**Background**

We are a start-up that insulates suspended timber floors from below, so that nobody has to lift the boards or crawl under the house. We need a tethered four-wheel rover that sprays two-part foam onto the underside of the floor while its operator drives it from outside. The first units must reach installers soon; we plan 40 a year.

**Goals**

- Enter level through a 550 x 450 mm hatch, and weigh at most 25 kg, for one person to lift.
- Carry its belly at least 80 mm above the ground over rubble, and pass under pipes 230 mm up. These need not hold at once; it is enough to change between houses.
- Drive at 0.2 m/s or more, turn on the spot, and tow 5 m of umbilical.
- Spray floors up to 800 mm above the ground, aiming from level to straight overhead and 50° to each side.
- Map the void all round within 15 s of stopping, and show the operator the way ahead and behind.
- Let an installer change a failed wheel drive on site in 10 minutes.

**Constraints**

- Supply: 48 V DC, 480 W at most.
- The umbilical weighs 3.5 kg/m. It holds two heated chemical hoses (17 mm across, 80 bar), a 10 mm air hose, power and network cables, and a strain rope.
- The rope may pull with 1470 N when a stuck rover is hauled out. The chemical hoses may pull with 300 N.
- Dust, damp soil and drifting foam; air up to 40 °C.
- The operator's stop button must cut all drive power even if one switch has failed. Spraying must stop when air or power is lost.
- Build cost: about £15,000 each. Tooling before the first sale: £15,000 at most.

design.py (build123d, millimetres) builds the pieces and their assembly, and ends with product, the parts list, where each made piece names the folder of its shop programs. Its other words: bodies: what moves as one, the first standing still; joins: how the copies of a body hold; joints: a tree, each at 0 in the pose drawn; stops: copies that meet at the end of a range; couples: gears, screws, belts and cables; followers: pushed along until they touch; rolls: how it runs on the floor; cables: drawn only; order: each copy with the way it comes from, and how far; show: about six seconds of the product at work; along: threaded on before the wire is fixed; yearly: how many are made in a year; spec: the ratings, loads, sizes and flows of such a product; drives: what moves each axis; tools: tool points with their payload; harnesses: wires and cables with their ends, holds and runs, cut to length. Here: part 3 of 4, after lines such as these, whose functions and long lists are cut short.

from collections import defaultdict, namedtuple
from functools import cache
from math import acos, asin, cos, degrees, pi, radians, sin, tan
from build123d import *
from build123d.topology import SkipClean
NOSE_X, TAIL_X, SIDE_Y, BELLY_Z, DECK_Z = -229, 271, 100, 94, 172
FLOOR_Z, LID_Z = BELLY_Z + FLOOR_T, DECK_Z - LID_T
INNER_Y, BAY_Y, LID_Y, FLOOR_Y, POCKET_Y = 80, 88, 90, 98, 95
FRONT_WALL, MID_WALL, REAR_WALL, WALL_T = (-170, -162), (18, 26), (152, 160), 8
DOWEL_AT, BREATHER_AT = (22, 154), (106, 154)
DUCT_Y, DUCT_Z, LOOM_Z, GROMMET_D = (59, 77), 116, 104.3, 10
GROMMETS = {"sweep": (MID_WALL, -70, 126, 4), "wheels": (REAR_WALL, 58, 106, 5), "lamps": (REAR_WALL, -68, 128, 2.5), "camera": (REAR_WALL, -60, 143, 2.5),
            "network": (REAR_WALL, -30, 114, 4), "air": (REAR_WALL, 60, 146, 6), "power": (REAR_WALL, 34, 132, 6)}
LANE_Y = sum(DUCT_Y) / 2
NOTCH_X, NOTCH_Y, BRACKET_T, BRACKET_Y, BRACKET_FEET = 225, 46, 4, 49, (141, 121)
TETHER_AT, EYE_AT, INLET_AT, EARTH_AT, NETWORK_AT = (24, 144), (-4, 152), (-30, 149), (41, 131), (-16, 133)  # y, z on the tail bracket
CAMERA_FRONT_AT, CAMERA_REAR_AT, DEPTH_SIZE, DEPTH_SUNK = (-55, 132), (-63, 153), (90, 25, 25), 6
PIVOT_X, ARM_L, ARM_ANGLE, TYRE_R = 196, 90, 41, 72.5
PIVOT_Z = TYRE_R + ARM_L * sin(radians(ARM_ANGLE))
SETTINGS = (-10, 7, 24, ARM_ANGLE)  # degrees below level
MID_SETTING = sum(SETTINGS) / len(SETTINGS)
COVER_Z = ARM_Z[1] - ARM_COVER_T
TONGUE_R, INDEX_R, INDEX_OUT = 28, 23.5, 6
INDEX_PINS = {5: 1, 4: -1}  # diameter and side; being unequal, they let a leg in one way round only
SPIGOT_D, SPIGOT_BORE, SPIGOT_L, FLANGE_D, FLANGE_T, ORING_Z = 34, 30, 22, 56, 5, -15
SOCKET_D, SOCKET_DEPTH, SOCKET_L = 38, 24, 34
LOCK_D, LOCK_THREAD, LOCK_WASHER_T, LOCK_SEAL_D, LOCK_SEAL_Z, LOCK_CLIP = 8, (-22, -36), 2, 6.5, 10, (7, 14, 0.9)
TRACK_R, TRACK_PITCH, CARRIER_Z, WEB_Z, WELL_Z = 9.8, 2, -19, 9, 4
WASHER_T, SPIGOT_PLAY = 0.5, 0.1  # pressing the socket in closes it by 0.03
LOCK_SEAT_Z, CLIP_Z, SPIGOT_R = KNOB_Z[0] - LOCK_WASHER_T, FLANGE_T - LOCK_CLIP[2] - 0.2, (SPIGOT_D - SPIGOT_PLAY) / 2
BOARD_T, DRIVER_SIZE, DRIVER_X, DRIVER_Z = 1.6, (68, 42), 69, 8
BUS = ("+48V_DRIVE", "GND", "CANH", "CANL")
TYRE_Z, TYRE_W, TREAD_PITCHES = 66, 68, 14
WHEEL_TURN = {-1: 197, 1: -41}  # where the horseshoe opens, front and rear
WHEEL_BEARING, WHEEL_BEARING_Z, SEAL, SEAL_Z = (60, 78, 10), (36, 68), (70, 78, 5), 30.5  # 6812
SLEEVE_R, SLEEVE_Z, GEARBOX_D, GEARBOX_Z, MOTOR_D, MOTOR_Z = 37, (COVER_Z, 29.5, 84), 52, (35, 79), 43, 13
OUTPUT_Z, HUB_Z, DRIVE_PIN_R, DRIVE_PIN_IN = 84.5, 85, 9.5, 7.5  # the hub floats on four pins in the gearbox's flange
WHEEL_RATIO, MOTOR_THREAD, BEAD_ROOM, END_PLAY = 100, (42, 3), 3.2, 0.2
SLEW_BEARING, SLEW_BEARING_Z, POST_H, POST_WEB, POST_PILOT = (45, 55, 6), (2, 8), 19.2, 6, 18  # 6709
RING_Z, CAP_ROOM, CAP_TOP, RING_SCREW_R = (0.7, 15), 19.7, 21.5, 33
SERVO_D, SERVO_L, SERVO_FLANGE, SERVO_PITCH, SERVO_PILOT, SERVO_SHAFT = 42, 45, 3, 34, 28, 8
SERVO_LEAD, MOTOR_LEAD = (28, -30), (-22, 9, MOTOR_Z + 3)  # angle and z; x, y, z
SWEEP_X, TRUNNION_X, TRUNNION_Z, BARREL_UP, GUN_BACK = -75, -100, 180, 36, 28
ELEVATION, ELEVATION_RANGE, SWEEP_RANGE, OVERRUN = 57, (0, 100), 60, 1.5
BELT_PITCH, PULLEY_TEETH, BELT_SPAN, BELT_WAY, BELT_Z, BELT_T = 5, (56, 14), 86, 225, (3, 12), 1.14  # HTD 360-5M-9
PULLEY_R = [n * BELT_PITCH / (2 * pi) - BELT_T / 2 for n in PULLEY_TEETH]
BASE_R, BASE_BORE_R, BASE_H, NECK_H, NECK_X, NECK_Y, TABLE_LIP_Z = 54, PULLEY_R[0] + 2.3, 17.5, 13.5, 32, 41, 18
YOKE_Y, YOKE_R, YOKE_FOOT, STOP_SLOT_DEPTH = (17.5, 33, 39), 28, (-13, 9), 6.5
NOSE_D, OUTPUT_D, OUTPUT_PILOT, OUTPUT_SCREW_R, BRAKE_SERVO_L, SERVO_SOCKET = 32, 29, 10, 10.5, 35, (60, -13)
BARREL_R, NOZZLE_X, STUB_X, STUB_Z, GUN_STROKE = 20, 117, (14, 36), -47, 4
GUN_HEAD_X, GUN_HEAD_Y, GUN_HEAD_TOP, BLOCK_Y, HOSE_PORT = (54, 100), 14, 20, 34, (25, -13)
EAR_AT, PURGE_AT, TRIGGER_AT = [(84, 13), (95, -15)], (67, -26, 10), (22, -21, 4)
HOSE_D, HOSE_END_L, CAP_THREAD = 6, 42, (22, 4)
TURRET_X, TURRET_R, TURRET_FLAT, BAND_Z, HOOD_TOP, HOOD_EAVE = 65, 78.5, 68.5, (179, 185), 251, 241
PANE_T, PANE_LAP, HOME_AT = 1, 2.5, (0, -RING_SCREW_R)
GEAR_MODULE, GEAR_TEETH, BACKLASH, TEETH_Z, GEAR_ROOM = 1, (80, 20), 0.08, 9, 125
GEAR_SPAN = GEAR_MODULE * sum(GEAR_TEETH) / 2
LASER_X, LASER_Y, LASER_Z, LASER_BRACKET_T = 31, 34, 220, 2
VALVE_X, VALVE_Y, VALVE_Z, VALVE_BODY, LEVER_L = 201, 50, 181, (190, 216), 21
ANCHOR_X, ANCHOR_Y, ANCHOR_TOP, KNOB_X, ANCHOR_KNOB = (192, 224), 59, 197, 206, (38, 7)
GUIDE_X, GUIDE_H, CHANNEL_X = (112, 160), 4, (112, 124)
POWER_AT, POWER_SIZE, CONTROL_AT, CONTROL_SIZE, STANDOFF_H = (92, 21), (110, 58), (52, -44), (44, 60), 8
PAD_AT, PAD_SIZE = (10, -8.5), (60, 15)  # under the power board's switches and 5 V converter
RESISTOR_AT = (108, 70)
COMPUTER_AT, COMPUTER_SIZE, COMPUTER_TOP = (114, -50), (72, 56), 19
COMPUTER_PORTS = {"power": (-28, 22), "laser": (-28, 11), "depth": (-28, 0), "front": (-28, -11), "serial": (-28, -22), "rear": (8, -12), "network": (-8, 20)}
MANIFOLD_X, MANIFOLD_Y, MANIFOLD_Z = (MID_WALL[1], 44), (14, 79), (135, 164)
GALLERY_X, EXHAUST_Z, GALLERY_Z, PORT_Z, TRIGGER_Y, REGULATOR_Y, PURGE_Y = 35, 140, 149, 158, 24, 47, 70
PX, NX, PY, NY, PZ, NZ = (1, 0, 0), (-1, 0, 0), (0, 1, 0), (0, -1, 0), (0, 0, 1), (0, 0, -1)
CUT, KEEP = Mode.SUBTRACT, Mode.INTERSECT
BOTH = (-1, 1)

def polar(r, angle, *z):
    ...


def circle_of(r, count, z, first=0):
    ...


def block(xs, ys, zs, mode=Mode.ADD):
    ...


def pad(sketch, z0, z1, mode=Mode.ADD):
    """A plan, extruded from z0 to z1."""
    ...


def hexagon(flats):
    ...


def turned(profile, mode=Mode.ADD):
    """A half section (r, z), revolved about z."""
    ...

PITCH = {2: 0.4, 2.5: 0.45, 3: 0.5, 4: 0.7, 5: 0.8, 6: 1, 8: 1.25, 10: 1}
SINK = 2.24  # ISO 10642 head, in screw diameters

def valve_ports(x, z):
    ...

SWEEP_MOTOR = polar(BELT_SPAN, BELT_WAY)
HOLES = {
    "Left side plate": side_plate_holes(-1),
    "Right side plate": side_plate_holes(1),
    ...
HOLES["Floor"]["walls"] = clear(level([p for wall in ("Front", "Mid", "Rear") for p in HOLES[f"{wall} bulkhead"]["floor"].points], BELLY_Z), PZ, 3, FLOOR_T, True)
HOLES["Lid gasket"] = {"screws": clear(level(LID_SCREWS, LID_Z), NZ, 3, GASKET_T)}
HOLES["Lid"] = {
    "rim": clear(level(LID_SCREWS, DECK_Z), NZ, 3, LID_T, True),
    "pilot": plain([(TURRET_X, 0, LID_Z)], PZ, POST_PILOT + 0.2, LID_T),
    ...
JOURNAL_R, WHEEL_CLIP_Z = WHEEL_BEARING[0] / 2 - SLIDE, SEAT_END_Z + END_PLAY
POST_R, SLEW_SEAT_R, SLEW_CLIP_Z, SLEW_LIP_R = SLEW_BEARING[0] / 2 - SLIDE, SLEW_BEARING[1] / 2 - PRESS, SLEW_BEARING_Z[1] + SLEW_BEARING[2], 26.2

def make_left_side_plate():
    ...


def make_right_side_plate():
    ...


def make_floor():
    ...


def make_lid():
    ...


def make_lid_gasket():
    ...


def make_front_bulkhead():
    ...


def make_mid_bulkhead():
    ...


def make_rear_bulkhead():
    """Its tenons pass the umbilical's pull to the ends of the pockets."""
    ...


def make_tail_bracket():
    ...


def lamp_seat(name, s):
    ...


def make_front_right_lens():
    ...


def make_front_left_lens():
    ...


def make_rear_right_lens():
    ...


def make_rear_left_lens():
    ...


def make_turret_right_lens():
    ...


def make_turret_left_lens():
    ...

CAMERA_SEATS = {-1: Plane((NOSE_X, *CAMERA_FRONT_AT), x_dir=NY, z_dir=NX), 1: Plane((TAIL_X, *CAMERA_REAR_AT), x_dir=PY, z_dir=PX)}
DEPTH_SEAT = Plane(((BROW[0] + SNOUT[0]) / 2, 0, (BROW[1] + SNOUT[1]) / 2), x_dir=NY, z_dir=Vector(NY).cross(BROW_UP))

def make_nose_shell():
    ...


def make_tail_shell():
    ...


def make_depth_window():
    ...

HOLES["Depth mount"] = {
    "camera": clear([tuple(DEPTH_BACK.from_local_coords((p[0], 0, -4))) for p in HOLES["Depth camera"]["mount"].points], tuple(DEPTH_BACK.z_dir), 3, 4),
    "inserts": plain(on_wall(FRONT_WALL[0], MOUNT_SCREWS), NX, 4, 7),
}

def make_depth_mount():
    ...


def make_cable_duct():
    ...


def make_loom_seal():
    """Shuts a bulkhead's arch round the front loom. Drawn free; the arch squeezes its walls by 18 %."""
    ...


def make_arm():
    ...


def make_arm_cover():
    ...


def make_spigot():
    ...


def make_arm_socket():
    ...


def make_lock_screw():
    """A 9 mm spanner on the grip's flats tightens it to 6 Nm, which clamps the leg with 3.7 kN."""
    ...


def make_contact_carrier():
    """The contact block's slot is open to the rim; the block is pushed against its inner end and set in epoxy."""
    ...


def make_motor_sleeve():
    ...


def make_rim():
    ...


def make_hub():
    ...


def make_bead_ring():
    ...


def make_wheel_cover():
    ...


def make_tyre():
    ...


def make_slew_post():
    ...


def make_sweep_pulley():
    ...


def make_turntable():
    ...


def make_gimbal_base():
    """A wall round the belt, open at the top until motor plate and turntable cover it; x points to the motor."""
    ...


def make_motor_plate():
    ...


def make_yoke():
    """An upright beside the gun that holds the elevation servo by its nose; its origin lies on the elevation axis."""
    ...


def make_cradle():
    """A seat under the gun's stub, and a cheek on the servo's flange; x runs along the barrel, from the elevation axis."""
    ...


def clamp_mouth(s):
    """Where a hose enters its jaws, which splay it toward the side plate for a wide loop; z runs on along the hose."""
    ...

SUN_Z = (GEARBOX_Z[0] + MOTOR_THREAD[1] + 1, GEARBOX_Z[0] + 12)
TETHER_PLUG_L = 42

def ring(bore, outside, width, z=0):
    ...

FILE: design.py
def bearing_ring(size, outer):
    bore, outside, width = size
    r0, r1, c = bore / 2, outside / 2, 0.4
    r, mid = r0 + 0.32 * (r1 - r0), width / 2
    race = lambda at: [(at, width), (at, mid + 1), (at - 0.6, mid), (at, mid - 1), (at, 0)]
    with BuildPart() as part:
        if outer:
            land = r1 - 0.3 * (r1 - r0)
            turned([(land, 0), (r1 - c, 0), (r1, c), (r1, width - c), (r1 - c, width), (land, width), (land, width - 0.3), (r + 0.03, width - 0.3), *race(r + 0.03)[1:4], (r + 0.03, 0.3), (land, 0.3)])
        else:
            turned([(r0 + c, 0), (r0, c), (r0, width - c), (r0 + c, width), *race(r)])
    return part.part


def circlip(bore, outside, thickness, gap):
    with BuildPart() as part:
        add(ring(bore, outside, thickness))
        block((0, outside), (-gap / 2, gap / 2), (0, thickness), CUT)
    return part.part


def make_lip_seal():
    r0, r1, width = SEAL[0] / 2, SEAL[1] / 2, SEAL[2]
    with BuildPart() as part:
        turned([(r1, 0), (r1, width), (r0 + 1.5, width), (r0, 2), (r0, 1), (r0 + 1, 1), (r0 + 2.2, width - 1.2), (r1 - 1, width - 1.2), (r1 - 1, 0)])
    return part.part


def o_ring(bore):
    with BuildPart() as part:
        Torus(bore / 2 + 0.5, 0.5)
    return part.part


def make_clinch_nut():
    with BuildPart() as part:
        turned([(3, -0.9), (4.35, -0.9), (4.35, 0), (5.5, 0), (5.5, 4), (3, 4)])
    return part.part


@cache
def fastener(name):
    """A screw or dowel pin by its standard's name."""
    kind, size = name.split()
    d, length = map(float, size.lstrip("M").split("x"))
    r = d / 2
    shank = [(0, -length), (0.8 * r, -length), (r, 0.2 * r - length)]
    head, key = {
        "ISO10642": ([(r, r - SINK * r), (SINK * r, 0), (0, 0)], 0.64),
        "ISO4762": ([(r, 0), (0.75 * d + 0.45, 0), (0.75 * d + 0.45, 0.9 * d), (0.7 * d + 0.35, d), (0, d)], 0.8),
        "ISO7380": ([(r, 0), (0.95 * d, 0), (0.95 * d, 0.1 * d), (0.72 * d, 0.38 * d), (0.42 * d, 0.55 * d), (0, 0.55 * d)], 0.64),
        "TAPPING": ([(r, 0), (0.95 * d, 0), (0.95 * d, 0.48 * d), (0.62 * d, 0.83 * d), (0, 0.83 * d)], 0.6),
        "ISO4026": ([(r, 0), (0, 0)], 0.5),
        "ISO2338": (None, 0),
        "ISO8734": (None, 0),
    }[kind]
    with BuildPart() as part:
        if head:
            turned(shank + head)
            pad(hexagon(key * d), head[-1][1] - 0.4 * d, head[-1][1], CUT)
        else:
            turned([(0, 0), (0.8 * r, 0), (r, 0.2 * r), (r, length - 0.2 * r), (0.8 * r, length), (0, length)])
    return part.part


# ================================================================ places, bodies and order of assembly
PLACES, AT, BODIES = defaultdict(list), {}, defaultdict(list, chassis=[])
JOINS, JOINTS, COUPLES, FOLLOWERS, DRIVES, ORDER, WHEELS = [], [], [], [], [], [], []
LEGS, LAMP_BOARDS, GLANDS = {}, {}, {}
HERE = Location()


def put(piece, at=HERE, body="chassis"):
    PLACES[piece].append(at)
    name = f"{piece}-{len(PLACES[piece])}"
    AT[name] = at
    BODIES[body].append(name)
    return name


def spot(at, *p):
    return [round(v, 3) for v in (at * Pos(*p)).position]


def way(at, v):
    return [round(c, 6) for c in (at * Pos(*v)).position - at.position]


def frame(origin, z_dir, x_dir=None):
    return Plane(origin, x_dir=x_dir, z_dir=z_dir).location


def step(names, comes_from=None, travel=40, **more):
    names = [names] if isinstance(names, str) else list(names)
    return {"put": names, **({"from": list(comes_from), "travel": travel} if comes_from else {}), **more}


def group(name, steps, comes_from=None, travel=40, **more):
    return [{"group": name, "steps": steps}, step("@" + name, comes_from, travel, **more)]


def join(kind, first, *others):
    JOINS.extend([first, other, kind] for other in others)
    return first


# Machine screws and nuts go in with threadlocker, dowels and pressed bearing rings with retaining compound; neither is listed as a join
FASTENERS = {"Countersunk screw": "ISO10642", "Cap screw": "ISO4762", "Button screw": "ISO7380", "Tapping screw": "TAPPING", "Set screw": "ISO4026", "Dowel": "ISO2338"}


def screws(piece, holes, at=HERE, body="chassis", sunk=0, past=0):
    """One fastener in each of these holes, as a step."""
    along = Vector(holes.along)
    seat = sunk + (holes.counterbore[1] if holes.counterbore else 0)
    names = [put(piece, at * frame(Vector(p) + along * seat, -along), body) for p in holes.points]
    return step(names, way(at, tuple(-along)), seat + float(piece.rpartition("x")[2]) + past + 3)


def washers(piece, holes, at=HERE, body="chassis", sunk=0):
    along = Vector(holes.along)
    return step([put(piece, at * frame(Vector(p) + along * sunk, -along), body) for p in holes.points], way(at, tuple(-along)), 50)


def pressed(piece, holes, into, body="chassis", sunk=0):
    done = screws(piece, holes, AT[into], body, sunk)
    for name in done["put"]:
        join("press", name, into)
    return done


def hinge(name, on, moves, at, axis, **more):
    JOINTS.append({"name": name, "type": "hinge", "on": on, "moves": moves, "at": list(at), "axis": list(axis), **more})


def corner_name(e, s):
    return f"{'front' if e < 0 else 'rear'} {'left' if s < 0 else 'right'}"


def pivot(e, s, angle):
    return frame((e * PIVOT_X, s * SIDE_Y, PIVOT_Z), (0, s, 0), (-e * cos(radians(angle)), 0, -sin(radians(angle))))


def wheel_steps(e, s):
    """The steps of the gearmotor in its sleeve, and those of the wheel that slides onto it."""
    name = corner_name(e, s)
    arm, wheel, rotor = f"{name} arm", f"{name} wheel", f"{name} rotor"
    out, inward = (0, s, 0), (0, -s, 0)
    axle = pivot(e, s, ARM_ANGLE) * Pos(ARM_L, 0, 0)
    turn = frame(axle.position, out, (cos(radians(WHEEL_TURN[e])), 0, sin(radians(WHEEL_TURN[e]))))
    sleeve, motor, gearbox = (put(p, axle, arm) for p in ("Motor sleeve", "Wheel motor", "Wheel gearbox"))
    magnets = put("Wheel rotor", axle, rotor)
    sun = join("press", put("Sun pinion", axle * Pos(0, 0, SUN_Z[0]), rotor), magnets)
    output, rim, hub, cover, bead_ring = (put(p, turn, wheel) for p in ("Gearbox output", "Rim", "Hub", "Wheel cover", "Bead ring"))
    tyre, foam = (put(p, turn * Pos(0, 0, TYRE_Z), wheel) for p in ("Tyre", "Tyre foam"))
    seal = join("press", put("Lip seal", turn * Pos(0, 0, SEAL_Z), wheel), rim)
    bearings = [[put("Wheel bearing inner", axle * Pos(0, 0, z), arm), join("press", put("Wheel bearing outer", turn * Pos(0, 0, z), wheel), rim)] for z in WHEEL_BEARING_Z]
    hinge(wheel, arm, wheel, spot(axle, 0, 0, TYRE_Z), NY)
    hinge(rotor, arm, rotor, spot(axle, 0, 0, GEARBOX_Z[0]), NY)
    COUPLES.append({"follows": rotor, "drive": wheel, "ratio": WHEEL_RATIO, "between": [sun, output], "unit": True})
    DRIVES.append({"joint": wheel, "by": [motor, magnets], "rated": 12, "peak": 15, "speed": 198})  # 0.17 Nm at 3300 rpm, 100:1 at 70 %; the driver limits the peak
    WHEELS.append([wheel, tyre])
    LEGS[e, s]["motor"] = motor
    return [
        step([motor, magnets]), step(sun, out, 15), step([gearbox, output], out, 20), pressed("Dowel 5x14", HOLES["Gearbox output"]["pins"], output, wheel, DRIVE_PIN_IN),
        step(sleeve, out, 80), screws("Countersunk screw M3x10", HOLES["Motor sleeve"]["gearbox"], axle, arm),
    ], [
        *group(f"{name} rim", [
            step(rim), step(bearings[0], inward, 25), step(seal, inward, 15), step(bearings[1], out, 30),
            *group(f"{name} tyre", [step(tyre), step(foam, out, 80)], out, 80),
            step(bead_ring, inward, 15), screws("Button screw M3x8", HOLES["Bead ring"]["screws"], turn, wheel)], out, 70),
        step(put("Wheel circlip", axle * Pos(0, 0, WHEEL_CLIP_Z), arm), out, 25),
        step(hub, out, 25), step(cover, out, 10), screws("Countersunk screw M3x12", HOLES["Wheel cover"]["screws"], turn, wheel)]


def leg_steps(e, s):
    name, leg = corner_name(e, s), LEGS[e, s]
    body, lock, at = f"{name} arm", f"{name} lock", pivot(e, s, ARM_ANGLE)
    out, inward = (0, s, 0), (0, -s, 0)
    arm, carrier, contacts, cover, spigot = (put(p, at, body) for p in ("Arm", "Contact carrier", "Spring contacts", "Arm cover", "Spigot"))
    driver = put("Driver board", at * Pos(DRIVER_X, 0, DRIVER_Z), body)
    upright = frame(at.position, out, (-0.1, 0, 1))
    screw, clip = put("Lock screw", upright, lock), put("Lock clip", at * Pos(0, 0, CLIP_Z), lock)
    pins = [pressed(f"Index pin {d}x26", HOLES["Arm"][f"pin {d}"], arm, body, sunk=COVER_Z - FLANGE_T) for d in INDEX_PINS]  # the cover backs them
    join("glue", contacts, carrier)
    # Undone by 5.6 turns, the lock screw jacks the leg off its index holes by the clip, and still holds it by four threads; past these the leg pulls off.
    # The arm locks only at SETTINGS
    undone, off = (360 * lift / PITCH[LOCK_D] for lift in (INDEX_OUT + 1, SPIGOT_L))
    JOINTS.append({"name": lock, "type": "screw", "on": "chassis", "moves": lock, "at": spot(at, 0, 0, -SOCKET_DEPTH), "axis": out, "pitch": PITCH[LOCK_D], "range": [0, off], "comes_out": True})
    JOINTS.append({"name": body, "type": "turn-slide", "on": "chassis", "moves": body, "at": spot(at, 0, 0, 0), "axis": out,
                   "range": {"slide": [0, SPIGOT_L], "turn": sorted(e * s * (ARM_ANGLE - a) for a in (SETTINGS[0], SETTINGS[-1]))},
                   "after": {lock: undone}, "holds_by": [pins[0]["put"][0], plates[s]], "comes_out": True})
    FOLLOWERS.append({"joint": body + ".slide", "between": [arm, clip], "pushed": True})
    bolts = screws("Cap screw M3x20", HOLES["Arm"]["sleeve"], at, body)
    leg.update(at=at, contacts=contacts, driver=driver, wired=bolts["put"][-1])
    gearmotor, wheel = wheel_steps(e, s)
    return group(f"{name} leg", [
        step(arm), washers("Lock washer", HOLES["Arm"]["lead-in"], at, body),
        *group(lock + " screw", [step(screw), step(put("Lock seal", at * Pos(0, 0, LOCK_SEAL_Z), lock), inward, 50)], out, 65),
        step(clip, path=[way(at, (-14, 0, 0)), way(at, (0, 0, -45))]),
        *group(f"{name} contacts", [step(carrier), step(contacts, inward, 15)], inward, 50),
        screws("Cap screw M2.5x10", HOLES["Contact carrier"]["screws"], at, body),
        step(driver, out, 25), screws("Button screw M2.5x5", HOLES["Driver board"]["screws"], AT[driver], body),
        *group(f"{name} drive", gearmotor, out, 20), bolts,
        step(cover, out, 75), step(spigot, inward, 50),  # cover, spigot and sleeve are bedded in non-setting sealant, which is left off
        screws("Countersunk screw M3x20", HOLES["Arm cover"]["screws"], at, body), *pins,
        step(put("Spigot seal", at * Pos(0, 0, ORING_Z), body), inward, 30), *wheel], out, 50)


def slew_steps(base, ring_name, body, *more):
    """Both bearings are pressed into the ring, which then slides down over the post."""
    bearings = [[put("Slew bearing inner", base * Pos(0, 0, z)), join("press", put("Slew bearing outer", base * Pos(0, 0, z), body), ring_name)] for z in SLEW_BEARING_Z]
    return [*group(f"{body} ring", [step(ring_name), *(step(pair, PZ) for pair in bearings), *more], PZ), step(put("Slew snap ring", base * Pos(0, 0, SLEW_CLIP_Z)), PZ)]


def grommet_step(wall):
    for name, (at, y, z, bore) in GROMMETS.items():
        if at == wall:
            GLANDS[name] = {"by": put(f"Grommet {bore}", frame((wall[0], y, z), PX)), "at": (sum(wall) / 2, y, z), "along": PX}
    return step([GLANDS[name]["by"] for name, (at, *_) in GROMMETS.items() if at == wall], NX, 15)


def lamp_steps(name, shell, body="chassis"):
    steps = []
    for s in BOTH:
        at = AT[shell] * lamp_seat(name, s).location
        LAMP_BOARDS[name, s] = put("Lamp board", at, body)
        glass = join("glue", put(f"{name.title()} {'left' if s < 0 else 'right'} lens", AT[shell], body), shell)
        steps += [step(LAMP_BOARDS[name, s], way(at, PZ), 50), screws("Tapping screw 2.2x6.5", HOLES["Lamp board"]["screws"], at, body),
                  step(glass, (1 if name == "rear" else -1, s, 0))]
    return steps


def camera_steps(e):
    at = CAMERA_SEATS[e].location
    return [step(put("Camera", at), (e, 0, 0), 30), screws("Tapping screw 2.2x6.5", HOLES["Camera"]["screws"], at)]


def tie_mount(on, origin, up, along):
    return step(join("glue", put("Tie mount", frame(origin, up, along)), on), up, 15)


# ---------------------------------------------------------------- floor, gimbal and gun
SWEEP = Pos(SWEEP_X, 0, FLOOR_Z)
TRUNNION = Pos(TRUNNION_X, 0, TRUNNION_Z)
CRADLE = TRUNNION * Rot(0, 0, 180) * Rot(0, -ELEVATION, 0)
GUN = CRADLE * Pos(-GUN_BACK, 0, BARREL_UP)
BELT_FRAME = SWEEP * Rot(0, 0, BELT_WAY)
SWEEP_SERVO = SWEEP * frame((*SWEEP_MOTOR, BASE_H), NZ, PX)
ELEVATION_SERVO = TRUNNION * frame((0, YOKE_Y[2], 0), NY, NX)
PURGE_ELBOW, TRIGGER_ELBOW, WALL_ELBOW = (20, 4, 7), (4, 4, 9), (20, 4, 9)  # stem, tube, reach

floor = put("Floor")
sweep_post, base, pulley = put("Slew post", SWEEP), put("Gimbal base", BELT_FRAME), put("Sweep pulley", SWEEP, "yoke")
sweep_servo, sweep_output = put("Sweep servo", SWEEP_SERVO), put("Sweep servo output", SWEEP_SERVO, "sweep pulley")
motor_pulley, belt = put("Motor pulley", SWEEP * Pos(*SWEEP_MOTOR), "sweep pulley"), put("Belt", BELT_FRAME)
table, yoke = put("Turntable", SWEEP, "yoke"), put("Yoke", TRUNNION, "yoke")
elevation_servo, elevation_output = put("Elevation servo", ELEVATION_SERVO, "yoke"), put("Elevation servo output", CRADLE * frame((0, -YOKE_Y[2], 0), PY, PX), "gun")
cradle = put("Cradle", CRADLE, "gun")
gun_body, gun_head, air_cap = (put(p, GUN, "gun") for p in ("Gun body", "Gun head", "Air cap"))
piston = put("Gun piston", GUN, "gun piston")
gun_ends = [put("Gun swivel", GUN * frame(p, NX, PZ), "gun") for p in HOLES["Gun head"]["hoses"].points[::-1]]
purge_elbow = put("Purge elbow", GUN * Pos(*PURGE_AT) * Rot(0, 0, 280), "gun")
trigger_elbow = put("Trigger elbow", GUN * frame(TRIGGER_AT, NY, NX), "gun")

ORDER += [
    step(floor), step([join("press", put("Standoff M3x8", Pos(*p)), floor) for p in HOLES["Floor"]["standoffs"].points], NZ, 12),
    step(sweep_post, PZ), screws("Countersunk screw M4x8", HOLES["Floor"]["post"]), *slew_steps(SWEEP, pulley, "yoke"),
    step(base, PZ), screws("Countersunk screw M3x10", HOLES["Floor"]["base"]),
    *group("sweep motor", [
        step([sweep_servo, sweep_output]), step(motor_pulley, NZ), screws("Set screw M4x5", HOLES["Motor pulley"]["set screw"], AT[motor_pulley], "sweep pulley", PULLEY_R[1] - 8.5),
        step(put("Motor plate", BELT_FRAME), NZ), screws("Cap screw M3x6", HOLES["Servo"]["screws"], SWEEP_SERVO, past=SERVO_L)], PZ),
    step(belt, in_place="threaded"),  # round the motor's pulley, and in plain view over the large one
    washers("Washer M3", HOLES["Gimbal base"]["plate"], BELT_FRAME, sunk=NECK_H - BASE_H), screws("Button screw M3x12", HOLES["Gimbal base"]["plate"], BELT_FRAME, sunk=NECK_H - BASE_H - WASHER_T),
    *group("yoke", [
        step(yoke), pressed("Dowel 3x8", HOLES["Yoke"]["pins"], yoke, "yoke", sunk=5), step(table, NZ), screws("Countersunk screw M5x16", HOLES["Turntable"]["yoke"], SWEEP, "yoke"),
        pressed("Dowel 4x8", HOLES["Turntable"]["stop"], table, "yoke", sunk=8)], PZ),
    screws("Countersunk screw M4x12", HOLES["Turntable"]["pulley"], SWEEP, "yoke"),
    step([elevation_servo, elevation_output], PY), screws("Cap screw M3x8", HOLES["Servo"]["screws"], ELEVATION_SERVO, "yoke", past=BRAKE_SERVO_L),
    *group("cradle", [step(cradle), pressed("Dowel 4x16", HOLES["Cradle"]["stop"], cradle, "gun", sunk=9)], path=[[0, -12, 0], [0, 0, 70]]), screws("Countersunk screw M3x10", HOLES["Cradle"]["output"], CRADLE, "gun"),
    *group("gun", [
        step([gun_body, gun_head, air_cap, piston]), *(screws("Cap screw M4x10", HOLES["Gun head"][f"ears {s}"], GUN, "gun") for s in BOTH),
        step(gun_ends, way(GUN, NX), 90), step(purge_elbow, way(GUN, PZ)), step(trigger_elbow, way(GUN, NY))], way(GUN, PZ), 60),
    screws("Cap screw M5x20", HOLES["Cradle"]["gun"], CRADLE, "gun"),
]

# ---------------------------------------------------------------- boards
BOARD_Z = BELLY_Z + STANDOFF_H

TIES = {"lane front": ((-132, LANE_Y), PX), "lane mid": ((-45, LANE_Y), PX), "lane rear": ((36, LANE_Y), PX), "chin": ((-180, -10), PY), "tail": ((138, 60), PX), "keel": ((166.1, 18), PY)}
power, control = put("Power board", Pos(*POWER_AT, BOARD_Z)), put("Control board", Pos(*CONTROL_AT, BOARD_Z))
computer, duct = put("Computer", Pos(*COMPUTER_AT, FLOOR_Z)), put("Cable duct")
loom_seals = [join("glue", put("Loom seal", Pos(wall[0] - MID_WALL[0], 0, 0)), floor) for wall in (MID_WALL, FRONT_WALL)]
resistor = put("Brake resistor", Pos(*RESISTOR_AT, FLOOR_Z))
thermal_pad = join("glue", put("Thermal pad", Pos(*POWER_AT, FLOOR_Z) * Pos(*PAD_AT)), floor)
tie_steps = {name: tie_mount(floor, (*at, FLOOR_Z), PZ, along) for name, (at, along) in TIES.items()}
ORDER += [
    step(thermal_pad, PZ), step([power, control, computer], PZ), *(screws("Button screw M3x6", HOLES[b[:-2]]["screws"], AT[b]) for b in (power, control)),
    screws("Countersunk screw M3x8", HOLES["Floor"]["computer"]), step(resistor, PZ), screws("Button screw M3x8", HOLES["Brake resistor"]["screw"], AT[resistor]),
    step(loom_seals, PZ), *tie_steps.values(),
    *group("duct", [step(duct), pressed("Insert M3x4", HOLES["Cable duct"]["inserts"], duct)], path=[[0, 0, 6], [0, 50, 0]]), screws("Countersunk screw M3x8", HOLES["Floor"]["duct"]),
]

# ---------------------------------------------------------------- frame
plates, sides = {}, {}
for s, piece in zip(BOTH, ("Left side plate", "Right side plate")):
    plates[s] = put(piece)
    vent = join("press", put("Vent plug", frame((BREATHER_AT[0], s * POCKET_Y, BREATHER_AT[1]), (0, s, 0))), plates[s])
    sides[s] = [step(plates[s]), step(vent, (0, -s, 0), 25)]
    for e in BOTH:
        seat = pivot(e, s, MID_SETTING)
        socket, track_board = join("press", put("Arm socket", seat), plates[s]), put("Track board", seat * Pos(0, 0, -SOCKET_DEPTH))
        LEGS[e, s] = {"tracks": track_board, "socket": seat}
        sides[s] += [step(socket, (0, -s, 0), 30), step(track_board, (0, s, 0), 30), screws("Cap screw M2x6", HOLES["Track board"]["screws"], AT[track_board], past=SOCKET_DEPTH)]
front_wall, mid_wall, rear_wall, bracket, manifold = (put(p) for p in ("Front bulkhead", "Mid bulkhead", "Rear bulkhead", "Tail bracket", "Air manifold"))
TETHER, EYE, INLET, NETWORK = (frame((NOTCH_X, *at), PX, PZ) for at in (TETHER_AT, EYE_AT, INLET_AT, NETWORK_AT))
BEHIND = Pos(0, 0, -BRACKET_T) * Rot(180, 0, 0)
tether_socket, inlet, network_socket = put("Tether socket", TETHER), put("Air inlet", INLET), put("Network socket", NETWORK)
TERMINAL_T = 0.8
earth_washer = washers("Wave washer M4", HOLES["Tail bracket"]["earth"], sunk=-TERMINAL_T)
earth = screws("Button screw M4x6", HOLES["Tail bracket"]["earth"], sunk=-TERMINAL_T - WASHER_T)
gallery_plug = screws("Set screw M5x5", HOLES["Air manifold"]["gallery end"], sunk=0.3)  # with thread sealant
air_valves = [put("Air valve", Pos(MANIFOLD_X[1], y, 0)) for y in (TRIGGER_Y, PURGE_Y)]
regulator = put("Air regulator", frame((MANIFOLD_X[1], REGULATOR_Y, GALLERY_Z), PX, PY))
pressure_switch = put("Pressure switch", frame((GALLERY_X, MANIFOLD_Y[0], GALLERY_Z), NY, PZ))
REGULATOR, SWITCH = (17, 34), (15, 24)  # diameter and length
outlets = [put("Air outlet", frame(p, NX, to)) for p, to in zip(valve_ports(MID_WALL[1], PORT_Z), ((0, 0.6, -0.8), (0, 0.64, 0.77)))]
silencers = [put("Silencer", frame(p, NX, PZ)) for p in valve_ports(MID_WALL[1], EXHAUST_Z)]  # both valves vent into the open gun bay
depth_mount, depth_camera = put("Depth mount"), put("Depth camera", DEPTH_SEAT.location)
hose_clamp = put("Hose clamp")
wall_ties = {
    "sweep": tie_mount(plates[-1], (-60, -BAY_Y, 134), PY, PX), "side": tie_mount(plates[-1], (100, -POCKET_Y, 133), PY, PX),
    "wall": tie_mount(mid_wall, (MID_WALL[1], -28, GROMMETS["sweep"][2]), PX, PY), "bracket": tie_mount(bracket, (184, 0, LID_Z - BRACKET_T), NZ, PY)}
tie_steps |= wall_ties

# Tenons, floor, shells and the wires in grommets and sockets are bedded in non-setting sealant, which is left off
ORDER += [
    *group("frame", [
        *sides[1],
        *group("tail frame", [
            step(bracket), step(join("press", put("Clinch nut", Pos(KNOB_X, 0, LID_Z - BRACKET_T) * Rot(180, 0, 0)), bracket), NZ, 10),
            step([tether_socket, put("Eye bolt", EYE), inlet, network_socket], PX),
            step([put("Tether nut", TETHER * BEHIND), put("Eye nut", EYE * BEHIND), put("Inlet nut", INLET * BEHIND), put("Network nut", NETWORK * BEHIND)], NX, 25), earth_washer, earth,
            step(rear_wall, NX), screws("Button screw M4x12", HOLES["Rear bulkhead"]["bracket"]), grommet_step(REAR_WALL)], NY),
        *group("air panel", [
            step(manifold), gallery_plug, step(air_valves, PX), *(screws("Cap screw M2.5x20", HOLES["Air valve"]["screws"], AT[v]) for v in air_valves),
            step(regulator, PX), step(pressure_switch, NY), step(mid_wall, NX), screws("Button screw M4x16", HOLES["Mid bulkhead"]["manifold"]), step(silencers, NX), step(outlets, NX),
            grommet_step(MID_WALL), step(hose_clamp, PZ), screws("Button screw M3x12", HOLES["Hose clamp"]["screws"])], NY),
        *group("front wall", [
            step(depth_mount), pressed("Insert M3x4", HOLES["Depth mount"]["inserts"], depth_mount), step(depth_camera, tuple(DEPTH_SEAT.z_dir)), screws("Button screw M3x8", HOLES["Depth mount"]["camera"]),
            step(front_wall, PX), screws("Countersunk screw M3x12", HOLES["Front bulkhead"]["mount"])], NY),
        *group("left side", sides[-1], NY),
        *(pressed("Dowel 3x8", HOLES[plates[s][:-2]]["dowel"], plates[s], sunk=9.5) for s in BOTH),
        *(screws("Countersunk screw M3x20", HOLES[plates[s][:-2]]["tenons"]) for s in BOTH), *wall_ties.values()], PZ, 200),
    screws("Countersunk screw M3x10", HOLES["Floor"]["sides"]), screws("Countersunk screw M3x10", HOLES["Floor"]["walls"]),
]

# ---------------------------------------------------------------- nose and tail
nose, tail = put("Nose shell"), put("Tail shell")
ORDER += [
    *group("nose", [step(nose), pressed("Insert M3x4", HOLES["Nose shell"]["tab"], nose), *lamp_steps("front", nose), *camera_steps(-1),
                    step(join("glue", put("Depth window", DEPTH_SEAT.location), nose), tuple(DEPTH_SEAT.z_dir))], NX, 70),
    *group("tail", [step(tail), pressed("Insert M3x4", HOLES["Tail shell"]["tab"], tail), *lamp_steps("rear", tail), *camera_steps(1)], PX, 100),
    screws("Countersunk screw M3x8", HOLES["Floor"]["shells"]), *(screws("Cap screw M3x12", HOLES[p]["top"]) for p in ("Nose shell", "Tail shell")),
]

# ---------------------------------------------------------------- lid and turret
TURRET, SLEW = Pos(TURRET_X, 0, 0), Pos(TURRET_X, 0, DECK_Z)
TURRET_SERVO = Pos(TURRET_X + GEAR_SPAN, 0, LID_Z) * Rot(0, 0, 90)
PINION_TURN = Rot(0, 0, 180 / GEAR_TEETH[1])
lid, turret_post, slip_ring = put("Lid"), put("Slew post", SLEW), put("Slip ring", SLEW)
gear, slip_rotor = put("Turret gear", SLEW, "turret"), put("Slip ring rotor", SLEW, "turret")
turret_servo, turret_output = put("Turret servo", TURRET_SERVO), put("Turret servo output", Pos(TURRET_SERVO.position) * PINION_TURN, "turret pinion")
pinion = put("Turret pinion", SLEW * Pos(GEAR_SPAN, 0, 0) * PINION_TURN, "turret pinion")
turret_base, turret_hood, laser_bracket, laser = (put(p, TURRET, "turret") for p in ("Turret base", "Turret hood", "Laser bracket", "Laser scanner"))
guides = [put("Hose guide", Pos(0, s * VALVE_Y, DECK_Z)) for s in BOTH]
home_switch = put("Home switch", frame(HOLES["Lid"]["home"].points[0], NZ))  # meets the magnet once in a turn, with the lamps forward
magnet = join("glue", put("Home magnet", SLEW * Pos(*HOME_AT, RING_Z[0]), "turret"), gear)
laser_feet = screws("Button screw M3x8", HOLES["Laser bracket"]["feet"], TURRET, "turret")
ORDER += [
    step(put("Lid gasket"), PZ),
    *group("deck", [
        step(lid), step(turret_post, PZ), screws("Countersunk screw M4x10", HOLES["Lid"]["post"]),
        step([slip_ring, slip_rotor], PZ), screws("Button screw M2.5x6", HOLES["Slip ring"]["screws"], SLEW),
        step([turret_servo, turret_output], NZ), screws("Cap screw M3x6", HOLES["Servo"]["screws"], TURRET_SERVO, past=SERVO_L),
        step(pinion, PZ), screws("Set screw M3x4", HOLES["Turret pinion"]["set screw"], AT[pinion], "turret pinion", 0.5),
        step(home_switch, NZ), *slew_steps(SLEW, gear, "turret", step(magnet, NZ)),
        step([put("Gear guard", SLEW), *guides], PZ), screws("Button screw M3x6", HOLES["Gear guard"]["screws"], SLEW),
        *(screws("Countersunk screw M3x8", HOLES["Hose guide"]["screws"], AT[g]) for g in guides),
        step(turret_base, PZ), screws("Countersunk screw M4x12", HOLES["Turret base"]["gear"], TURRET, "turret"),
        *group("laser", [step(laser), step(laser_bracket, PY), screws("Button screw M3x8", HOLES["Laser bracket"]["laser"], TURRET, "turret")], PZ), laser_feet,
        *group("hood", [step(turret_hood), step(join("glue", put("Laser window", TURRET, "turret"), turret_hood), (1, 0, 1)), *lamp_steps("turret", turret_hood, "turret")], PZ, 70), screws("Cap screw M4x55", HOLES["Turret hood"]["screws"], TURRET, "turret")], PZ, 60),
    screws("Countersunk screw M3x10", HOLES["Lid"]["rim"]),
]

# ---------------------------------------------------------------- hose anchor, tether and legs
anchor = put("Hose anchor")
anchor_steps, valves, valve_ends = [step(anchor), pressed("Dowel 6x20", HOLES["Hose anchor"]["pins"], anchor, sunk=11.5)], [], []
for s, fluid in zip(BOTH, ("Iso", "Resin")):
    seat, body = Pos(VALVE_X, s * VALVE_Y, VALVE_Z) * Rot(90 - 90 * s, 0, 0), f"{fluid.lower()} lever"
    valve, lever = put(f"{fluid} valve", seat), put(f"{fluid} lever", seat, body)
    valves.append(valve)
    valve_ends.append(put("Hose end", frame((VALVE_BODY[0], s * VALVE_Y, VALVE_Z), NX, PY)))
    hinge(body, "chassis", body, seat.position, PY, range=[0, 90], holds_by=[lever, valve])
    anchor_steps.append(step([valve, lever], NZ))
tether_plug = put("Tether plug", TETHER)
ORDER += [
    *group("anchor", [*anchor_steps, screws("Countersunk screw M4x10", HOLES["Hose anchor"]["valves"]), step(valve_ends, NX, 10)], PZ),
    washers("Wave washer M6", HOLES["Hose anchor"]["knob"]), step(put("Anchor knob", Pos(KNOB_X, 0, ANCHOR_TOP + WASHER_T)), PZ, 45), step(tether_plug, PX, 50),
]
for e, s in LEGS:
    ORDER += leg_steps(e, s)

hinge("sweep", "chassis", "yoke", spot(SWEEP, 0, 0, SLEW_BEARING_Z[1]), PZ, range=[-SWEEP_RANGE, SWEEP_RANGE])
hinge("sweep pulley", "chassis", "sweep pulley", SWEEP_SERVO.position, PZ)
hinge("elevation", "yoke", "gun", TRUNNION.position, PY, range=[a - ELEVATION for a in ELEVATION_RANGE])
JOINTS.append({"name": "trigger", "type": "slide", "on": "gun", "moves": "gun piston", "at": spot(GUN, GUN_HEAD_X[0], 0, 0), "axis": way(GUN, PX), "range": [0, GUN_STROKE]})
hinge("turret", "chassis", "turret", spot(SLEW, 0, 0, SLEW_BEARING_Z[1]), PZ, range=[-180, 180])
hinge("turret pinion", "chassis", "turret pinion", TURRET_SERVO.position, PZ)
COUPLES += [
    {"follows": "sweep pulley", "drive": "sweep", "between": [motor_pulley, pulley], "belt": belt},
    {"follows": "turret pinion", "drive": "turret", "ratio": -GEAR_TEETH[0] / GEAR_TEETH[1], "between": [pinion, gear]},
]
# The servos' motors give 0.1 Nm: sweep 20 x 4 and elevation 64 at 80 %, turret 3 x 4 at 87 %.
# At 6 bar the gun's piston pulls 370 N, of which its closing spring takes 120.
DRIVES += [
    {"joint": "sweep", "by": [sweep_servo, sweep_output], "rated": 6, "peak": 9, "speed": 120},
    {"joint": "elevation", "by": [elevation_servo, elevation_output], "rated": 5, "peak": 10, "speed": 90, "brake": True},
    {"joint": "turret", "by": [turret_servo, turret_output], "rated": 1, "peak": 2.5, "speed": 36},
    {"joint": "trigger", "by": [gun_body, piston], "rated": 250, "peak": 250, "speed": 40},
]


# ================================================================ wires and hoses
# Rails: +48V, 10 A, from the control unit by the tether, fused on the power board. The control unit's stop button opens the loop STOP_P, STOP_N.
#        +48V_DRIVE, 8 A, behind two switches in series, on while that loop is closed and the control board's watchdog is fed.
#        +48V_2 to +48V_8, one for each drive, fused at 2 A for a wheel and 1 A for a servo.
#        +12V, 1.4 A, and +5V, 3.6 A, from the power board's converters.
# Wheel motors and Hall sensors: each arm's driver board, by "Motor lead"; its bus by "Arm bus", the spring contacts, "Track lead", and "Front loom" or "Rear wheels".
# Servos, with their own encoders and drivers: elevation and its brake by "Front loom", sweep by "Sweep lead", turret by "Turret lead".
# Air valves and pressure switch: control board, by "Air loom". Turret's home switch: control board, by "Home lead".
# Lamps: control board, by "Front loom", "Tail lamps" and the slip ring. Brake resistor: power board, by "Brake lead".
# Cameras and depth camera: computer, by "Front loom" and "Rear camera". Laser: computer, through the slip ring. Control unit: computer, by "Network lead".
USB, ETHERNET = ("+5V", "USB_DM", "USB_DP", "GND"), ("TX_P", "TX_N", "RX_P", "RX_N")
BUS_COLOURS, USB_COLOURS = "red black yellow green", "red white green black"
WHEEL_PLUGS = {(-1, -1): ((-190, -32, 111), NY), (-1, 1): ((-199, 32, 114), PY), (1, -1): ((195, -28, 115), NY), (1, 1): ((190, 56, 113), PX)}
HARNESSES = []


def harness(name, after, ends, runs, wires=(), cables=(), **holds):
    HARNESSES.append({"name": name, "after": after, "ends": ends, "holds": holds, "runs": runs, "wires": list(wires), "cables": list(cables)})


def plug(board, ref, **more):
    return {"board": board, "ref": ref, **more}


def drive_port(number):
    return plug(power, f"J{number}", keyed="all drive ports carry the same bus", fitted_in_place=True)


def end(copy, by, p, out, row=None, **more):
    """p, out and row are in the piece's own coordinates."""
    at = AT[copy]
    return {"on": copy, "by": by, "at": spot(at, *p), "out": way(at, out), **({"row": way(at, row)} if row else {}), **more}


def port(name, by="JST GH 4"):
    return end(computer, by, (*COMPUTER_PORTS[name], COMPUTER_TOP), PZ, PY, keyed="labelled sleeves")


def camera_socket(camera):
    return end(camera, "JST GH 4", (0, 0, -22), NZ, PX)


def servo_lead(servo):
    return end(servo, "lead", polar(SERVO_D / 2 + 2, *SERVO_LEAD), polar(1, SERVO_LEAD[0], 0), PZ, pitch=1)


def wheel_plug(e, s, toward):
    """One half of the plug pair between a track lead (toward 1) and its loom (toward -1)."""
    at, out = WHEEL_PLUGS[e, s]
    mate = f"Track lead, {corner_name(e, s)}.plug" if toward < 0 else f"{'Front loom' if e < 0 else 'Rear wheels'}.{corner_name(e, s).split()[1]}"
    return {"by": "Micro-Fit 2x2", "at": at, "out": [toward * c for c in out], "row": PZ, "mates": mate, "after": "@frame", "keyed": "all wheels share one bus"}


def tie(name, d):
    mount = tie_steps[name]["put"][0]
    return {"tie": mount, "at": spot(AT[mount], 0, 0, 3.5 + d / 2), "along": way(AT[mount], PX)}


def fork(at, along):
    return {"at": at, "along": along}


def strands(nets, a, b, size, colours, amps, first=(1, 1)):
    """One wire for each net, pin after pin."""
    return [[net, f"{a}.{first[0] + k}", f"{b}.{first[1] + k}", f"{size} {colour}", amps[min(k, len(amps) - 1)]] for k, (net, colour) in enumerate(zip(nets, colours.split()))]


def bus_nets(fused_port):
    return (f"+48V_{fused_port}>{BUS[0]}", *BUS[1:]) if fused_port else BUS


def wheel_bus(a, b, fused_port=None):
    return strands(bus_nets(fused_port), a, b, "AWG24 PTFE", BUS_COLOURS, (1.4, 1.4, 0.05))


def servo_bus(a, b, fused_port):
    return strands(bus_nets(fused_port), a, b, "AWG26 silicone", BUS_COLOURS, (0.7, 0.7, 0.05))


def lamp_pair(net, a, b, pin=1):
    return strands(("+12V", net + ">LAMP"), a, b, "AWG28 PTFE", "orange grey", (0.06,), (pin, 1))


def cable(kind, d, a, b, **more):
    return {"kind": kind, "d": d, "from": a, "to": b, **more}


def network_cable(a, b, after_pin=0):
    cores = [[net, str(pin), str(pin + after_pin), colour, 0.02] for net, pin, colour in zip(ETHERNET, (1, 3, 2, 4), ("yellow", "orange", "white", "blue"))]
    return cable("black 4x0.14 screened Cat5e cable", 4, a, b, cores=cores)


def sleeved(*via, cover="braid"):
    return {"via": list(via), "cover": cover}


for (e, s), leg in LEGS.items():
    at, corner = leg["at"], corner_name(e, s)
    harness(f"Arm bus, {corner}", leg["wired"],
            {"pins": end(leg["contacts"], "solder", (TRACK_R, 0, CARRIER_Z + 8), PZ, PX, pitch=TRACK_PITCH, after=leg["contacts"]), "driver": plug(leg["driver"], "J1", fitted_in_place=True)},
            [sleeved("pins", 45, spot(at, 10.5, -1, 2), spot(at, 15, -5.5, 8.5), spot(at, 22, -11.5, 11), "driver", cover="twisted")], wheel_bus("pins", "driver"))
    harness(f"Track lead, {corner}", leg["tracks"], {"tracks": plug(leg["tracks"], "J1", out=(0, -s, 0)), "plug": wheel_plug(e, s, 1)},
            [sleeved("tracks", 55, "plug", cover="twisted")], wheel_bus("tracks", "plug"))
    harness(f"Motor lead, {corner}", leg["wired"],
            {"motor": end(leg["motor"], "lead", MOTOR_LEAD, NX, PY, pitch=1.1), "driver": plug(leg["driver"], "J2")}, [["motor", 23, "driver"]],
            strands("UVW", "motor", "driver", "AWG24 PTFE", "red black white", (1.6,))
            + strands(("+3V3", "GND", "HALL1", "HALL2", "HALL3"), "motor", "driver", "AWG28 PTFE", "green blue yellow brown grey", (0.02,), (4, 4)))

harness("Front loom", tie_steps["keel"]["put"][0],
        {"left port": drive_port(2), "right port": drive_port(3), "gun port": drive_port(4), "lamps": plug(control, "J3", keyed="labelled sleeves"), "front": port("front"), "depth": port("depth"),
         "left": wheel_plug(-1, -1, -1), "right": wheel_plug(-1, 1, -1), "servo": end(elevation_servo, "M5 4", polar(SERVO_D / 2 + 1, *SERVO_SOCKET), polar(1, SERVO_SOCKET[0], 0)),
         "left lamp": plug(LAMP_BOARDS["front", -1], "J1"), "right lamp": plug(LAMP_BOARDS["front", 1], "J1"), "camera": camera_socket("Camera-1"),
         "stereo": end(depth_camera, "USB-C", (DEPTH_SIZE[0] / 2 - 8, -5, -DEPTH_SUNK - DEPTH_SIZE[2]), NZ, PY, exit=PY, after="@frame")},
        [["left port", 45, (54, 53, 121), "bay"], ["right port", 60, (67, 55, 122), "bay"], ["gun port", 70, (80, 57, 122), "bay"],
         ["lamps", 30, "boards"], ["front", 65, (82, -52, 136), "boards"], ["depth", 53, (82, -42, 133), "boards"],
         sleeved("boards", 145, (80, 20, 131), (88, 48, 130), (78, 70, 112), "bay"),
         sleeved("bay", 14, "mid seal", 70, "duct", 90, "lane", 35, "front seal"), sleeved("lane", 125, (-150, 56, 110), "servo"),
         sleeved("front seal", 34, "nose"), ["nose", 60, (-190, 12, 110), "right"], ["nose", 95, (-180, 34, 120), (-175, 58, 150), "right lamp"], ["nose", 90, "stereo"],
         sleeved("nose", 60, "chin"), ["nose", 75, (-189, 0, 108), "left"], ["chin", 105, (-175, -52, 125), (-175, -61, 152), "left lamp"], ["chin", 95, (-178, -48, 108), (-183, -57, 127), "camera"]],
        wheel_bus("left port", "left", 2) + wheel_bus("right port", "right", 3) + servo_bus("gun port", "servo", 4)
        + lamp_pair("LAMP_F", "lamps", "left lamp") + lamp_pair("LAMP_F", "lamps", "right lamp", 3),
        [cable("USB cable", 2.8, "front", "camera", amps=0.2), cable("USB cable", 2.8, "depth", "stereo", amps=0.7)],
        boards=fork((76, -12, 132), PY), bay=tie("lane rear", 7.5), duct=tie("lane mid", 7.5), lane=tie("lane front", 7.5), nose=fork((-189, 48, 105), (-0.25, -0.97, 0)), chin=tie("chin", 4),
        **{name: {"by": seal, "at": (sum(wall) / 2, LANE_Y, LOOM_Z), "along": PX} for name, seal, wall in zip(("mid seal", "front seal"), loom_seals, (MID_WALL, FRONT_WALL))})

harness("Rear wheels", "@frame", {"left port": drive_port(5), "right port": drive_port(6), "left": wheel_plug(1, -1, -1), "right": wheel_plug(1, 1, -1)},
        [["left port", 55, (108, 56, 120), "bay"], ["right port", 41, (120, 54, 120), "bay"], sleeved("bay", 19, "wall"),
         ["wall", 29, "right"], sleeved("wall", 48, "keel", 55, "left")],
        wheel_bus("left port", "left", 5) + wheel_bus("right port", "right", 6), bay=tie("tail", 4), wall=GLANDS["wheels"], keel=tie("keel", 3))

harness("Tail lamps", "@frame",
        {"lamps": plug(control, "J4", keyed="labelled sleeves", fitted_in_place=True), "left": plug(LAMP_BOARDS["rear", -1], "J1"), "right": plug(LAMP_BOARDS["rear", 1], "J1")},
        [sleeved("lamps", 60, (70, -80, 126), "side", 63, "wall"), ["wall", 140, (169, -70, 145), (200, -72, 158), (234, -70, 159), "left"],
         ["wall", 100, (171, -60, 134), (184, -40, 158), "bracket", 130, (195, 52, 160), (234, 64, 158), "right"]],
        lamp_pair("LAMP_R", "lamps", "left") + lamp_pair("LAMP_R", "lamps", "right", 3), side=tie("side", 2.5), wall=GLANDS["lamps"], bracket=tie("bracket", 1.5))

harness("Rear camera", "@frame", {"camera": camera_socket("Camera-2"), "port": port("rear")},
        [["camera", 136, (212, -56, 135), (198, -50, 120), (180, -54, 134), "wall", 47, "port"]], cables=[cable("USB cable", 2.8, "port", "camera", amps=0.2)], wall=GLANDS["camera"])

harness("Sweep lead", "@frame", {"servo": servo_lead(sweep_servo), "port": drive_port(7)},
        [sleeved("servo", 70, "side", 87, "grommet", 60, (40, -52, 127), "wall", 48, (36, 0, 126), "port")], servo_bus("port", "servo", 7),
        side=tie("sweep", 3.5), grommet=GLANDS["sweep"], wall=tie("wall", 3.5))

harness("Turret lead", "@frame", {"servo": servo_lead(turret_servo), "port": drive_port(8)}, [sleeved("servo", 85, (84, 26, 145), (72, 12, 140), "port")], servo_bus("port", "servo", 8))

harness("Home lead", "@frame", {"switch": end(home_switch, "lead", (0, 0, 12), PZ, PX, pitch=1), "control": plug(control, "J7")},
        [sleeved("switch", 100, (52, -50, 140), "control", cover="twisted")], strands(("+5V", "HOME", "GND"), "control", "switch", "AWG28 PTFE", "brown black blue", (0.01,)))

harness("Brake lead", tie_steps["keel"]["put"][0], {"resistor": end(resistor, "solder", (15.5, 0, 2.5), PX, PY, pitch=10.2), "power": plug(power, "J11")},
        [["resistor", 65, (137, 70, 112), (130, 54, 126), "power"]], strands(("BRAKE", "DUMP"), "power", "resistor", "AWG22 silicone", "red white", (2.4,)))

harness("Slip ring, fixed side", "@frame", {"ring": end(slip_ring, "lead", (0, 0, -14), NZ, PX, pitch=1), "laser": port("laser"), "lamps": plug(control, "J5")},
        [sleeved("ring", 100, (68, -16, 144), (82, -32, 142), "laser", cover="twisted"), ["ring", 105, (58, -18, 140), (62, -38, 132), "lamps"]],
        strands(USB, "laser", "ring", "AWG28 PTFE", USB_COLOURS, (0.5,)) + strands(("+12V", "LAMP_T"), "lamps", "ring", "AWG28 PTFE", "orange grey", (0.12,), (1, 5)))

harness("Slip ring, turning side", laser_feet["put"][-1],
        {"ring": end(slip_rotor, "lead", (0, 0, CAP_TOP + 0.1), PZ, PX, pitch=1), "laser": end(laser, "JST GH 4", (LASER_X - 25, 15, LASER_Z), NX, PY),
         "left": plug(LAMP_BOARDS["turret", -1], "J1"), "right": plug(LAMP_BOARDS["turret", 1], "J1")},
        [sleeved("ring", 40, (57, 8, 212), "laser", cover="twisted"), ["ring", 100, (56, -15, 203), (54, -40, 206), "left"], ["ring", 100, (54, 18, 203), (54, 40, 206), "right"]],
        strands(USB, "ring", "laser", "AWG28 PTFE", USB_COLOURS, (0.5,)) + lamp_pair("LAMP_T", "ring", "left", 5) + lamp_pair("LAMP_T", "ring", "right", 5))

harness("Board link", computer, {"power": plug(power, "J9", keyed="pin to pin, so it fits either way"), "control": plug(control, "J1")}, [["power", 25, (55, -11, 120), "control"]],
        strands(("+12V_LINK>+12V", "+5V_LINK>+5V", "GND", "GND", "CANH", "CANL", "ALIVE", "RUN_A", "RUN_B", "RAIL"), "power", "control", "AWG24 PTFE",
                "orange red black black yellow green white violet grey blue", (1.4, 0.2, 0.8, 0.8, 0.05)))
harness("Computer supply", computer, {"power": plug(power, "J10"), "port": port("power", "Micro-Fit 2x1")}, [["power", 39, (87, -15, 133), "port"]],
        strands(("+5V", "GND"), "power", "port", "AWG20 silicone", "red black", (3.6,)))
harness("Serial link", computer, {"control": plug(control, "J6"), "port": port("serial")}, [["control", 37, (76, -66, 127), "port"]],
        strands(("GND", "TXD", "RXD"), "control", "port", "AWG28 PTFE", "black white blue", (0.01,)))

COIL_LEAD = ((14.5, 0, MANIFOLD_Z[0] - 6), PX, PY)
harness("Air loom", "@frame",
        {"control": plug(control, "J2"), "trigger": end(air_valves[0], "lead", *COIL_LEAD, pitch=2), "purge": end(air_valves[1], "lead", *COIL_LEAD, pitch=2),
         "switch": end(pressure_switch, "lead", (0, 0, SWITCH[1]), PZ, PX, pitch=2)},
        [["control", 55, (40, -24, 142), "switch"], sleeved("control", 60, (50, -15, 132), "valves"), ["valves", 22, "trigger"], ["valves", 70, (68, 45, 136), (68, 64, 137), "purge"]],
        strands(("+12V", "TRIGGER"), "control", "trigger", "AWG26", "orange brown", (0.21,)) + strands(("+12V", "PURGE"), "control", "purge", "AWG26", "orange blue", (0.21,), (3, 1))
        + strands(("PRESSURE", "GND"), "control", "switch", "AWG26", "white black", (0.01,), (5, 1)), valves=fork((66, 10, 137), PY))

TETHER_PINS = {str(k + 1): spot(TETHER, *p) for k, p in enumerate(circle_of(4.5, 5, -14))}
harness("Tether inlet", "@frame",
        {"socket": end(tether_socket, "solder", (0, 0, -14), NZ, pins=TETHER_PINS, after=tether_socket), "power": plug(power, "J1"),
         "earth": {"on": earth["put"][0], "by": "ring M4", "at": (NOTCH_X - BRACKET_T, *EARTH_AT), "out": PZ, "row": NX}},
        [["socket", 59, "wall", 34, "power"], ["socket", 56, (198, 32, 152), (212, 41, 156), "earth"]],
        strands(("+48V_IN", "GND"), "socket", "power", "AWG16 silicone", "red black", (10,)) + strands(("STOP_P", "STOP_N"), "socket", "power", "AWG22 silicone", "violet white", (0.01,), (3, 3))
        + [["PE", "socket.5", "earth.1", "AWG16 silicone green-yellow"]], wall=GLANDS["power"])

harness("Network lead", "@frame", {"socket": end(network_socket, "lead", (0, 0, -12), NZ), "port": end(computer, "JST GH 4", (COMPUTER_PORTS["network"][0] + 2.5, COMPUTER_PORTS["network"][1], COMPUTER_TOP - 2), PX, PY)},
        [["socket", 64, "wall", 45, "port"]], cables=[network_cable("socket", "port")], wall=GLANDS["network"])

harness("Air supply", "@frame", {"inlet": end(inlet, "fitting", (0, 0, -14), NZ), "regulator": end(regulator, "fitting", (0, 0, REGULATOR[1]), PZ)},
        [["inlet", 125, (187, 12, 150), "wall", 81, "regulator"]], cables=[cable("blue PU hose 6x4", 6, "inlet", "regulator")], wall=GLANDS["air"])


def elbow_mouth(copy, stem, tube, reach, rise=0, **more):
    x, z = polar(1, rise)
    return end(copy, "fitting", (reach * x, 0, stem + reach * z), (x, 0, z), **more)


harness("Trigger tube", "@frame", {"valve": elbow_mouth(outlets[0], *WALL_ELBOW, after=outlets[0]), "gun": elbow_mouth(trigger_elbow, *TRIGGER_ELBOW)},
        [["valve", 185, "gun"]], cables=[cable("blue PU hose 4x2.5", 4, "valve", "gun")])
harness("Purge tube", "@anchor", {"valve": elbow_mouth(outlets[1], *WALL_ELBOW), "gun": elbow_mouth(purge_elbow, *PURGE_ELBOW)},
        [["valve", 272, (-2, 132, 202), (-45, 115, 248), "gun"]], cables=[cable("white PU hose 4x2.5", 4, "valve", "gun")])
ON_DECK = DECK_Z + HOSE_D / 2 + 0.1
HOSE_LOOPS = [(184, (-46, -65, 123)), (190, (-35, 60, 123))]  # free length and low point; the resin's hangs further back, to pass the yoke
for s, fluid, loop, valve_end, guide, gun_end in zip(BOTH, ("Iso", "Resin"), HOSE_LOOPS, valve_ends, guides, gun_ends):
    harness(f"{fluid} hose", "@anchor", {name: end(copy, "fitting", (0, 0, HOSE_END_L), PZ) for name, copy in (("valve", valve_end), ("gun", gun_end))},
            [["valve", 31, "guide", 53, "hook", 60.5, "clamp"], sleeved("clamp", *loop, "gun", cover="spiral")],
            cables=[cable("black braided PTFE hose DN3, 250 bar", HOSE_D, "valve", "gun")],
            guide={"by": guide, "at": (sum(CHANNEL_X) / 2, s * VALVE_Y, ON_DECK), "along": PX},
            hook={"by": "Gear guard-1", "at": (TURRET_X, s * VALVE_Y, ON_DECK), "along": PX},
            clamp={"by": hose_clamp, "at": spot(clamp_mouth(s).location, 0, 0, 1), "along": tuple(clamp_mouth(s).z_dir)})

# The umbilical goes on to the control unit and the pumps outside.
WRAP, WRAP_WAY = (362, -8, 130), (0.65, 0, -0.76)
TETHER_CORES = [("+48V_IN", "red", 10), ("GND", "black", 10), ("STOP_P", "violet 0.5 mm2", 0.01), ("STOP_N", "white 0.5 mm2", 0.01), ("PE", "green-yellow", 0)]
harness("Umbilical", tether_plug,
        {"iso": end(valves[0], "fitting", (VALVE_BODY[1] + 45 - VALVE_X, 0, 0), PX), "resin": end(valves[1], "fitting", (VALVE_BODY[1] + 45 - VALVE_X, 0, 0), PX),
         "air": end(inlet, "fitting", (0, 0, 12), PZ), "tether": end(tether_socket, "M17 5", (0, 0, TETHER_PLUG_L), PZ, drawn=tether_plug),
         "network": end(network_socket, "M8 4", (0, 0, 5), PZ), "van": {"by": "open", "at": (470, -8, 22), "out": (-0.9, 0, 0.44)}},
        [["iso", 140, (315, -38, 174), "wrap"], ["resin", 146, (320, 28, 174), "wrap"], ["air", 155, (285, -32, 163), (330, -42, 158), "wrap"], ["tether", 125, (305, 14, 158), (335, 4, 156), "wrap"],
         ["network", 130, (278, -16, 140), (295, -16, 161), (325, -14, 160), "wrap"], sleeved("wrap", 155, "van", cover="conduit 40")],
        cables=[cable("red heated hose DN6, 250 bar", 17, "iso", "van"), cable("blue heated hose DN6, 250 bar", 17, "resin", "van"), cable("red PU hose 10x6.5", 10, "air", "van"),
                cable("3x2.5 + 2x0.5 PUR tether cable", 9.5, "tether", "van", cores=[[net, str(k + 1), str(k + 1), colour, amps] for k, (net, colour, amps) in enumerate(TETHER_CORES)]),
                network_cable("network", "van", len(TETHER_CORES))],
        wrap=fork(WRAP, WRAP_WAY))

# The umbilical's aramid strain rope, from the eye into the wrap. It has 8 of slack and each line over 18, so it takes the whole pull.
CORDS = [{"d": 4, "finish": "black rubber", "through": [["chassis", spot(EYE, 0, 0, 31), PX], ["chassis", (300, -4, 162), PX], ["chassis", (330, -5, 155), (1, 0, -0.5)],
                                                         ["chassis", (WRAP[0] - 4, WRAP[1], WRAP[2] + 3), WRAP_WAY]]}]


def copies(piece, shape=None):
    shape = shape or fastener(standard(piece))
    return [place * shape for place in PLACES[piece]]


def standard(piece):
    kind, _, size = piece.rpartition(" ")
    return kind in FASTENERS and f"{FASTENERS[kind]} {size}"


if __name__ == "__main__":
    assembly = Compound(children=[
        *copies("Left side plate", make_left_side_plate()),  # Left side plate
        *copies("Right side plate", make_right_side_plate()),  # Right side plate
        *copies("Floor", make_floor()),  # Floor
        *copies("Lid", make_lid()),  # Lid
        *copies("Lid gasket", make_lid_gasket()),  # Lid gasket
        *copies("Front bulkhead", make_front_bulkhead()),  # Front bulkhead
        *copies("Mid bulkhead", make_mid_bulkhead()),  # Mid bulkhead
        *copies("Rear bulkhead", make_rear_bulkhead()),  # Rear bulkhead
        *copies("Tail bracket", make_tail_bracket()),  # Tail bracket
        *copies("Nose shell", make_nose_shell()),  # Nose shell
        *copies("Tail shell", make_tail_shell()),  # Tail shell
        *copies("Front left lens", make_front_left_lens()),  # Front left lens
        *copies("Front right lens", make_front_right_lens()),  # Front right lens
        *copies("Rear left lens", make_rear_left_lens()),  # Rear left lens
        *copies("Rear right lens", make_rear_right_lens()),  # Rear right lens
        *copies("Turret left lens", make_turret_left_lens()),  # Turret left lens
        *copies("Turret right lens", make_turret_right_lens()),  # Turret right lens
        *copies("Depth window", make_depth_window()),  # Depth window
        *copies("Depth mount", make_depth_mount()),  # Depth mount
        *copies("Cable duct", make_cable_duct()),  # Cable duct
        *copies("Loom seal", make_loom_seal()),  # Loom seal
        *copies("Arm", make_arm()),  # Arm
        *copies("Arm cover", make_arm_cover()),  # Arm cover
        *copies("Spigot", make_spigot()),  # Spigot
        *copies("Arm socket", make_arm_socket()),  # Arm socket
        *copies("Lock screw", make_lock_screw()),  # Lock screw
        *copies("Contact carrier", make_contact_carrier()),  # Contact carrier
        *copies("Motor sleeve", make_motor_sleeve()),  # Motor sleeve
        *copies("Rim", make_rim()),  # Rim
        *copies("Hub", make_hub()),  # Hub
        *copies("Bead ring", make_bead_ring()),  # Bead ring
        *copies("Wheel cover", make_wheel_cover()),  # Wheel cover
        *copies("Tyre", make_tyre()),  # Tyre
        *copies("Slew post", make_slew_post()),  # Slew post
        *copies("Sweep pulley", make_sweep_pulley()),  # Sweep pulley
        *copies("Turntable", make_turntable()),  # Turntable
        *copies("Gimbal base", make_gimbal_base()),  # Gimbal base
        *copies("Motor plate", make_motor_plate()),  # Motor plate
        *copies("Yoke", make_yoke()),  # Yoke
        *copies("Cradle", make_cradle()),  # Cradle
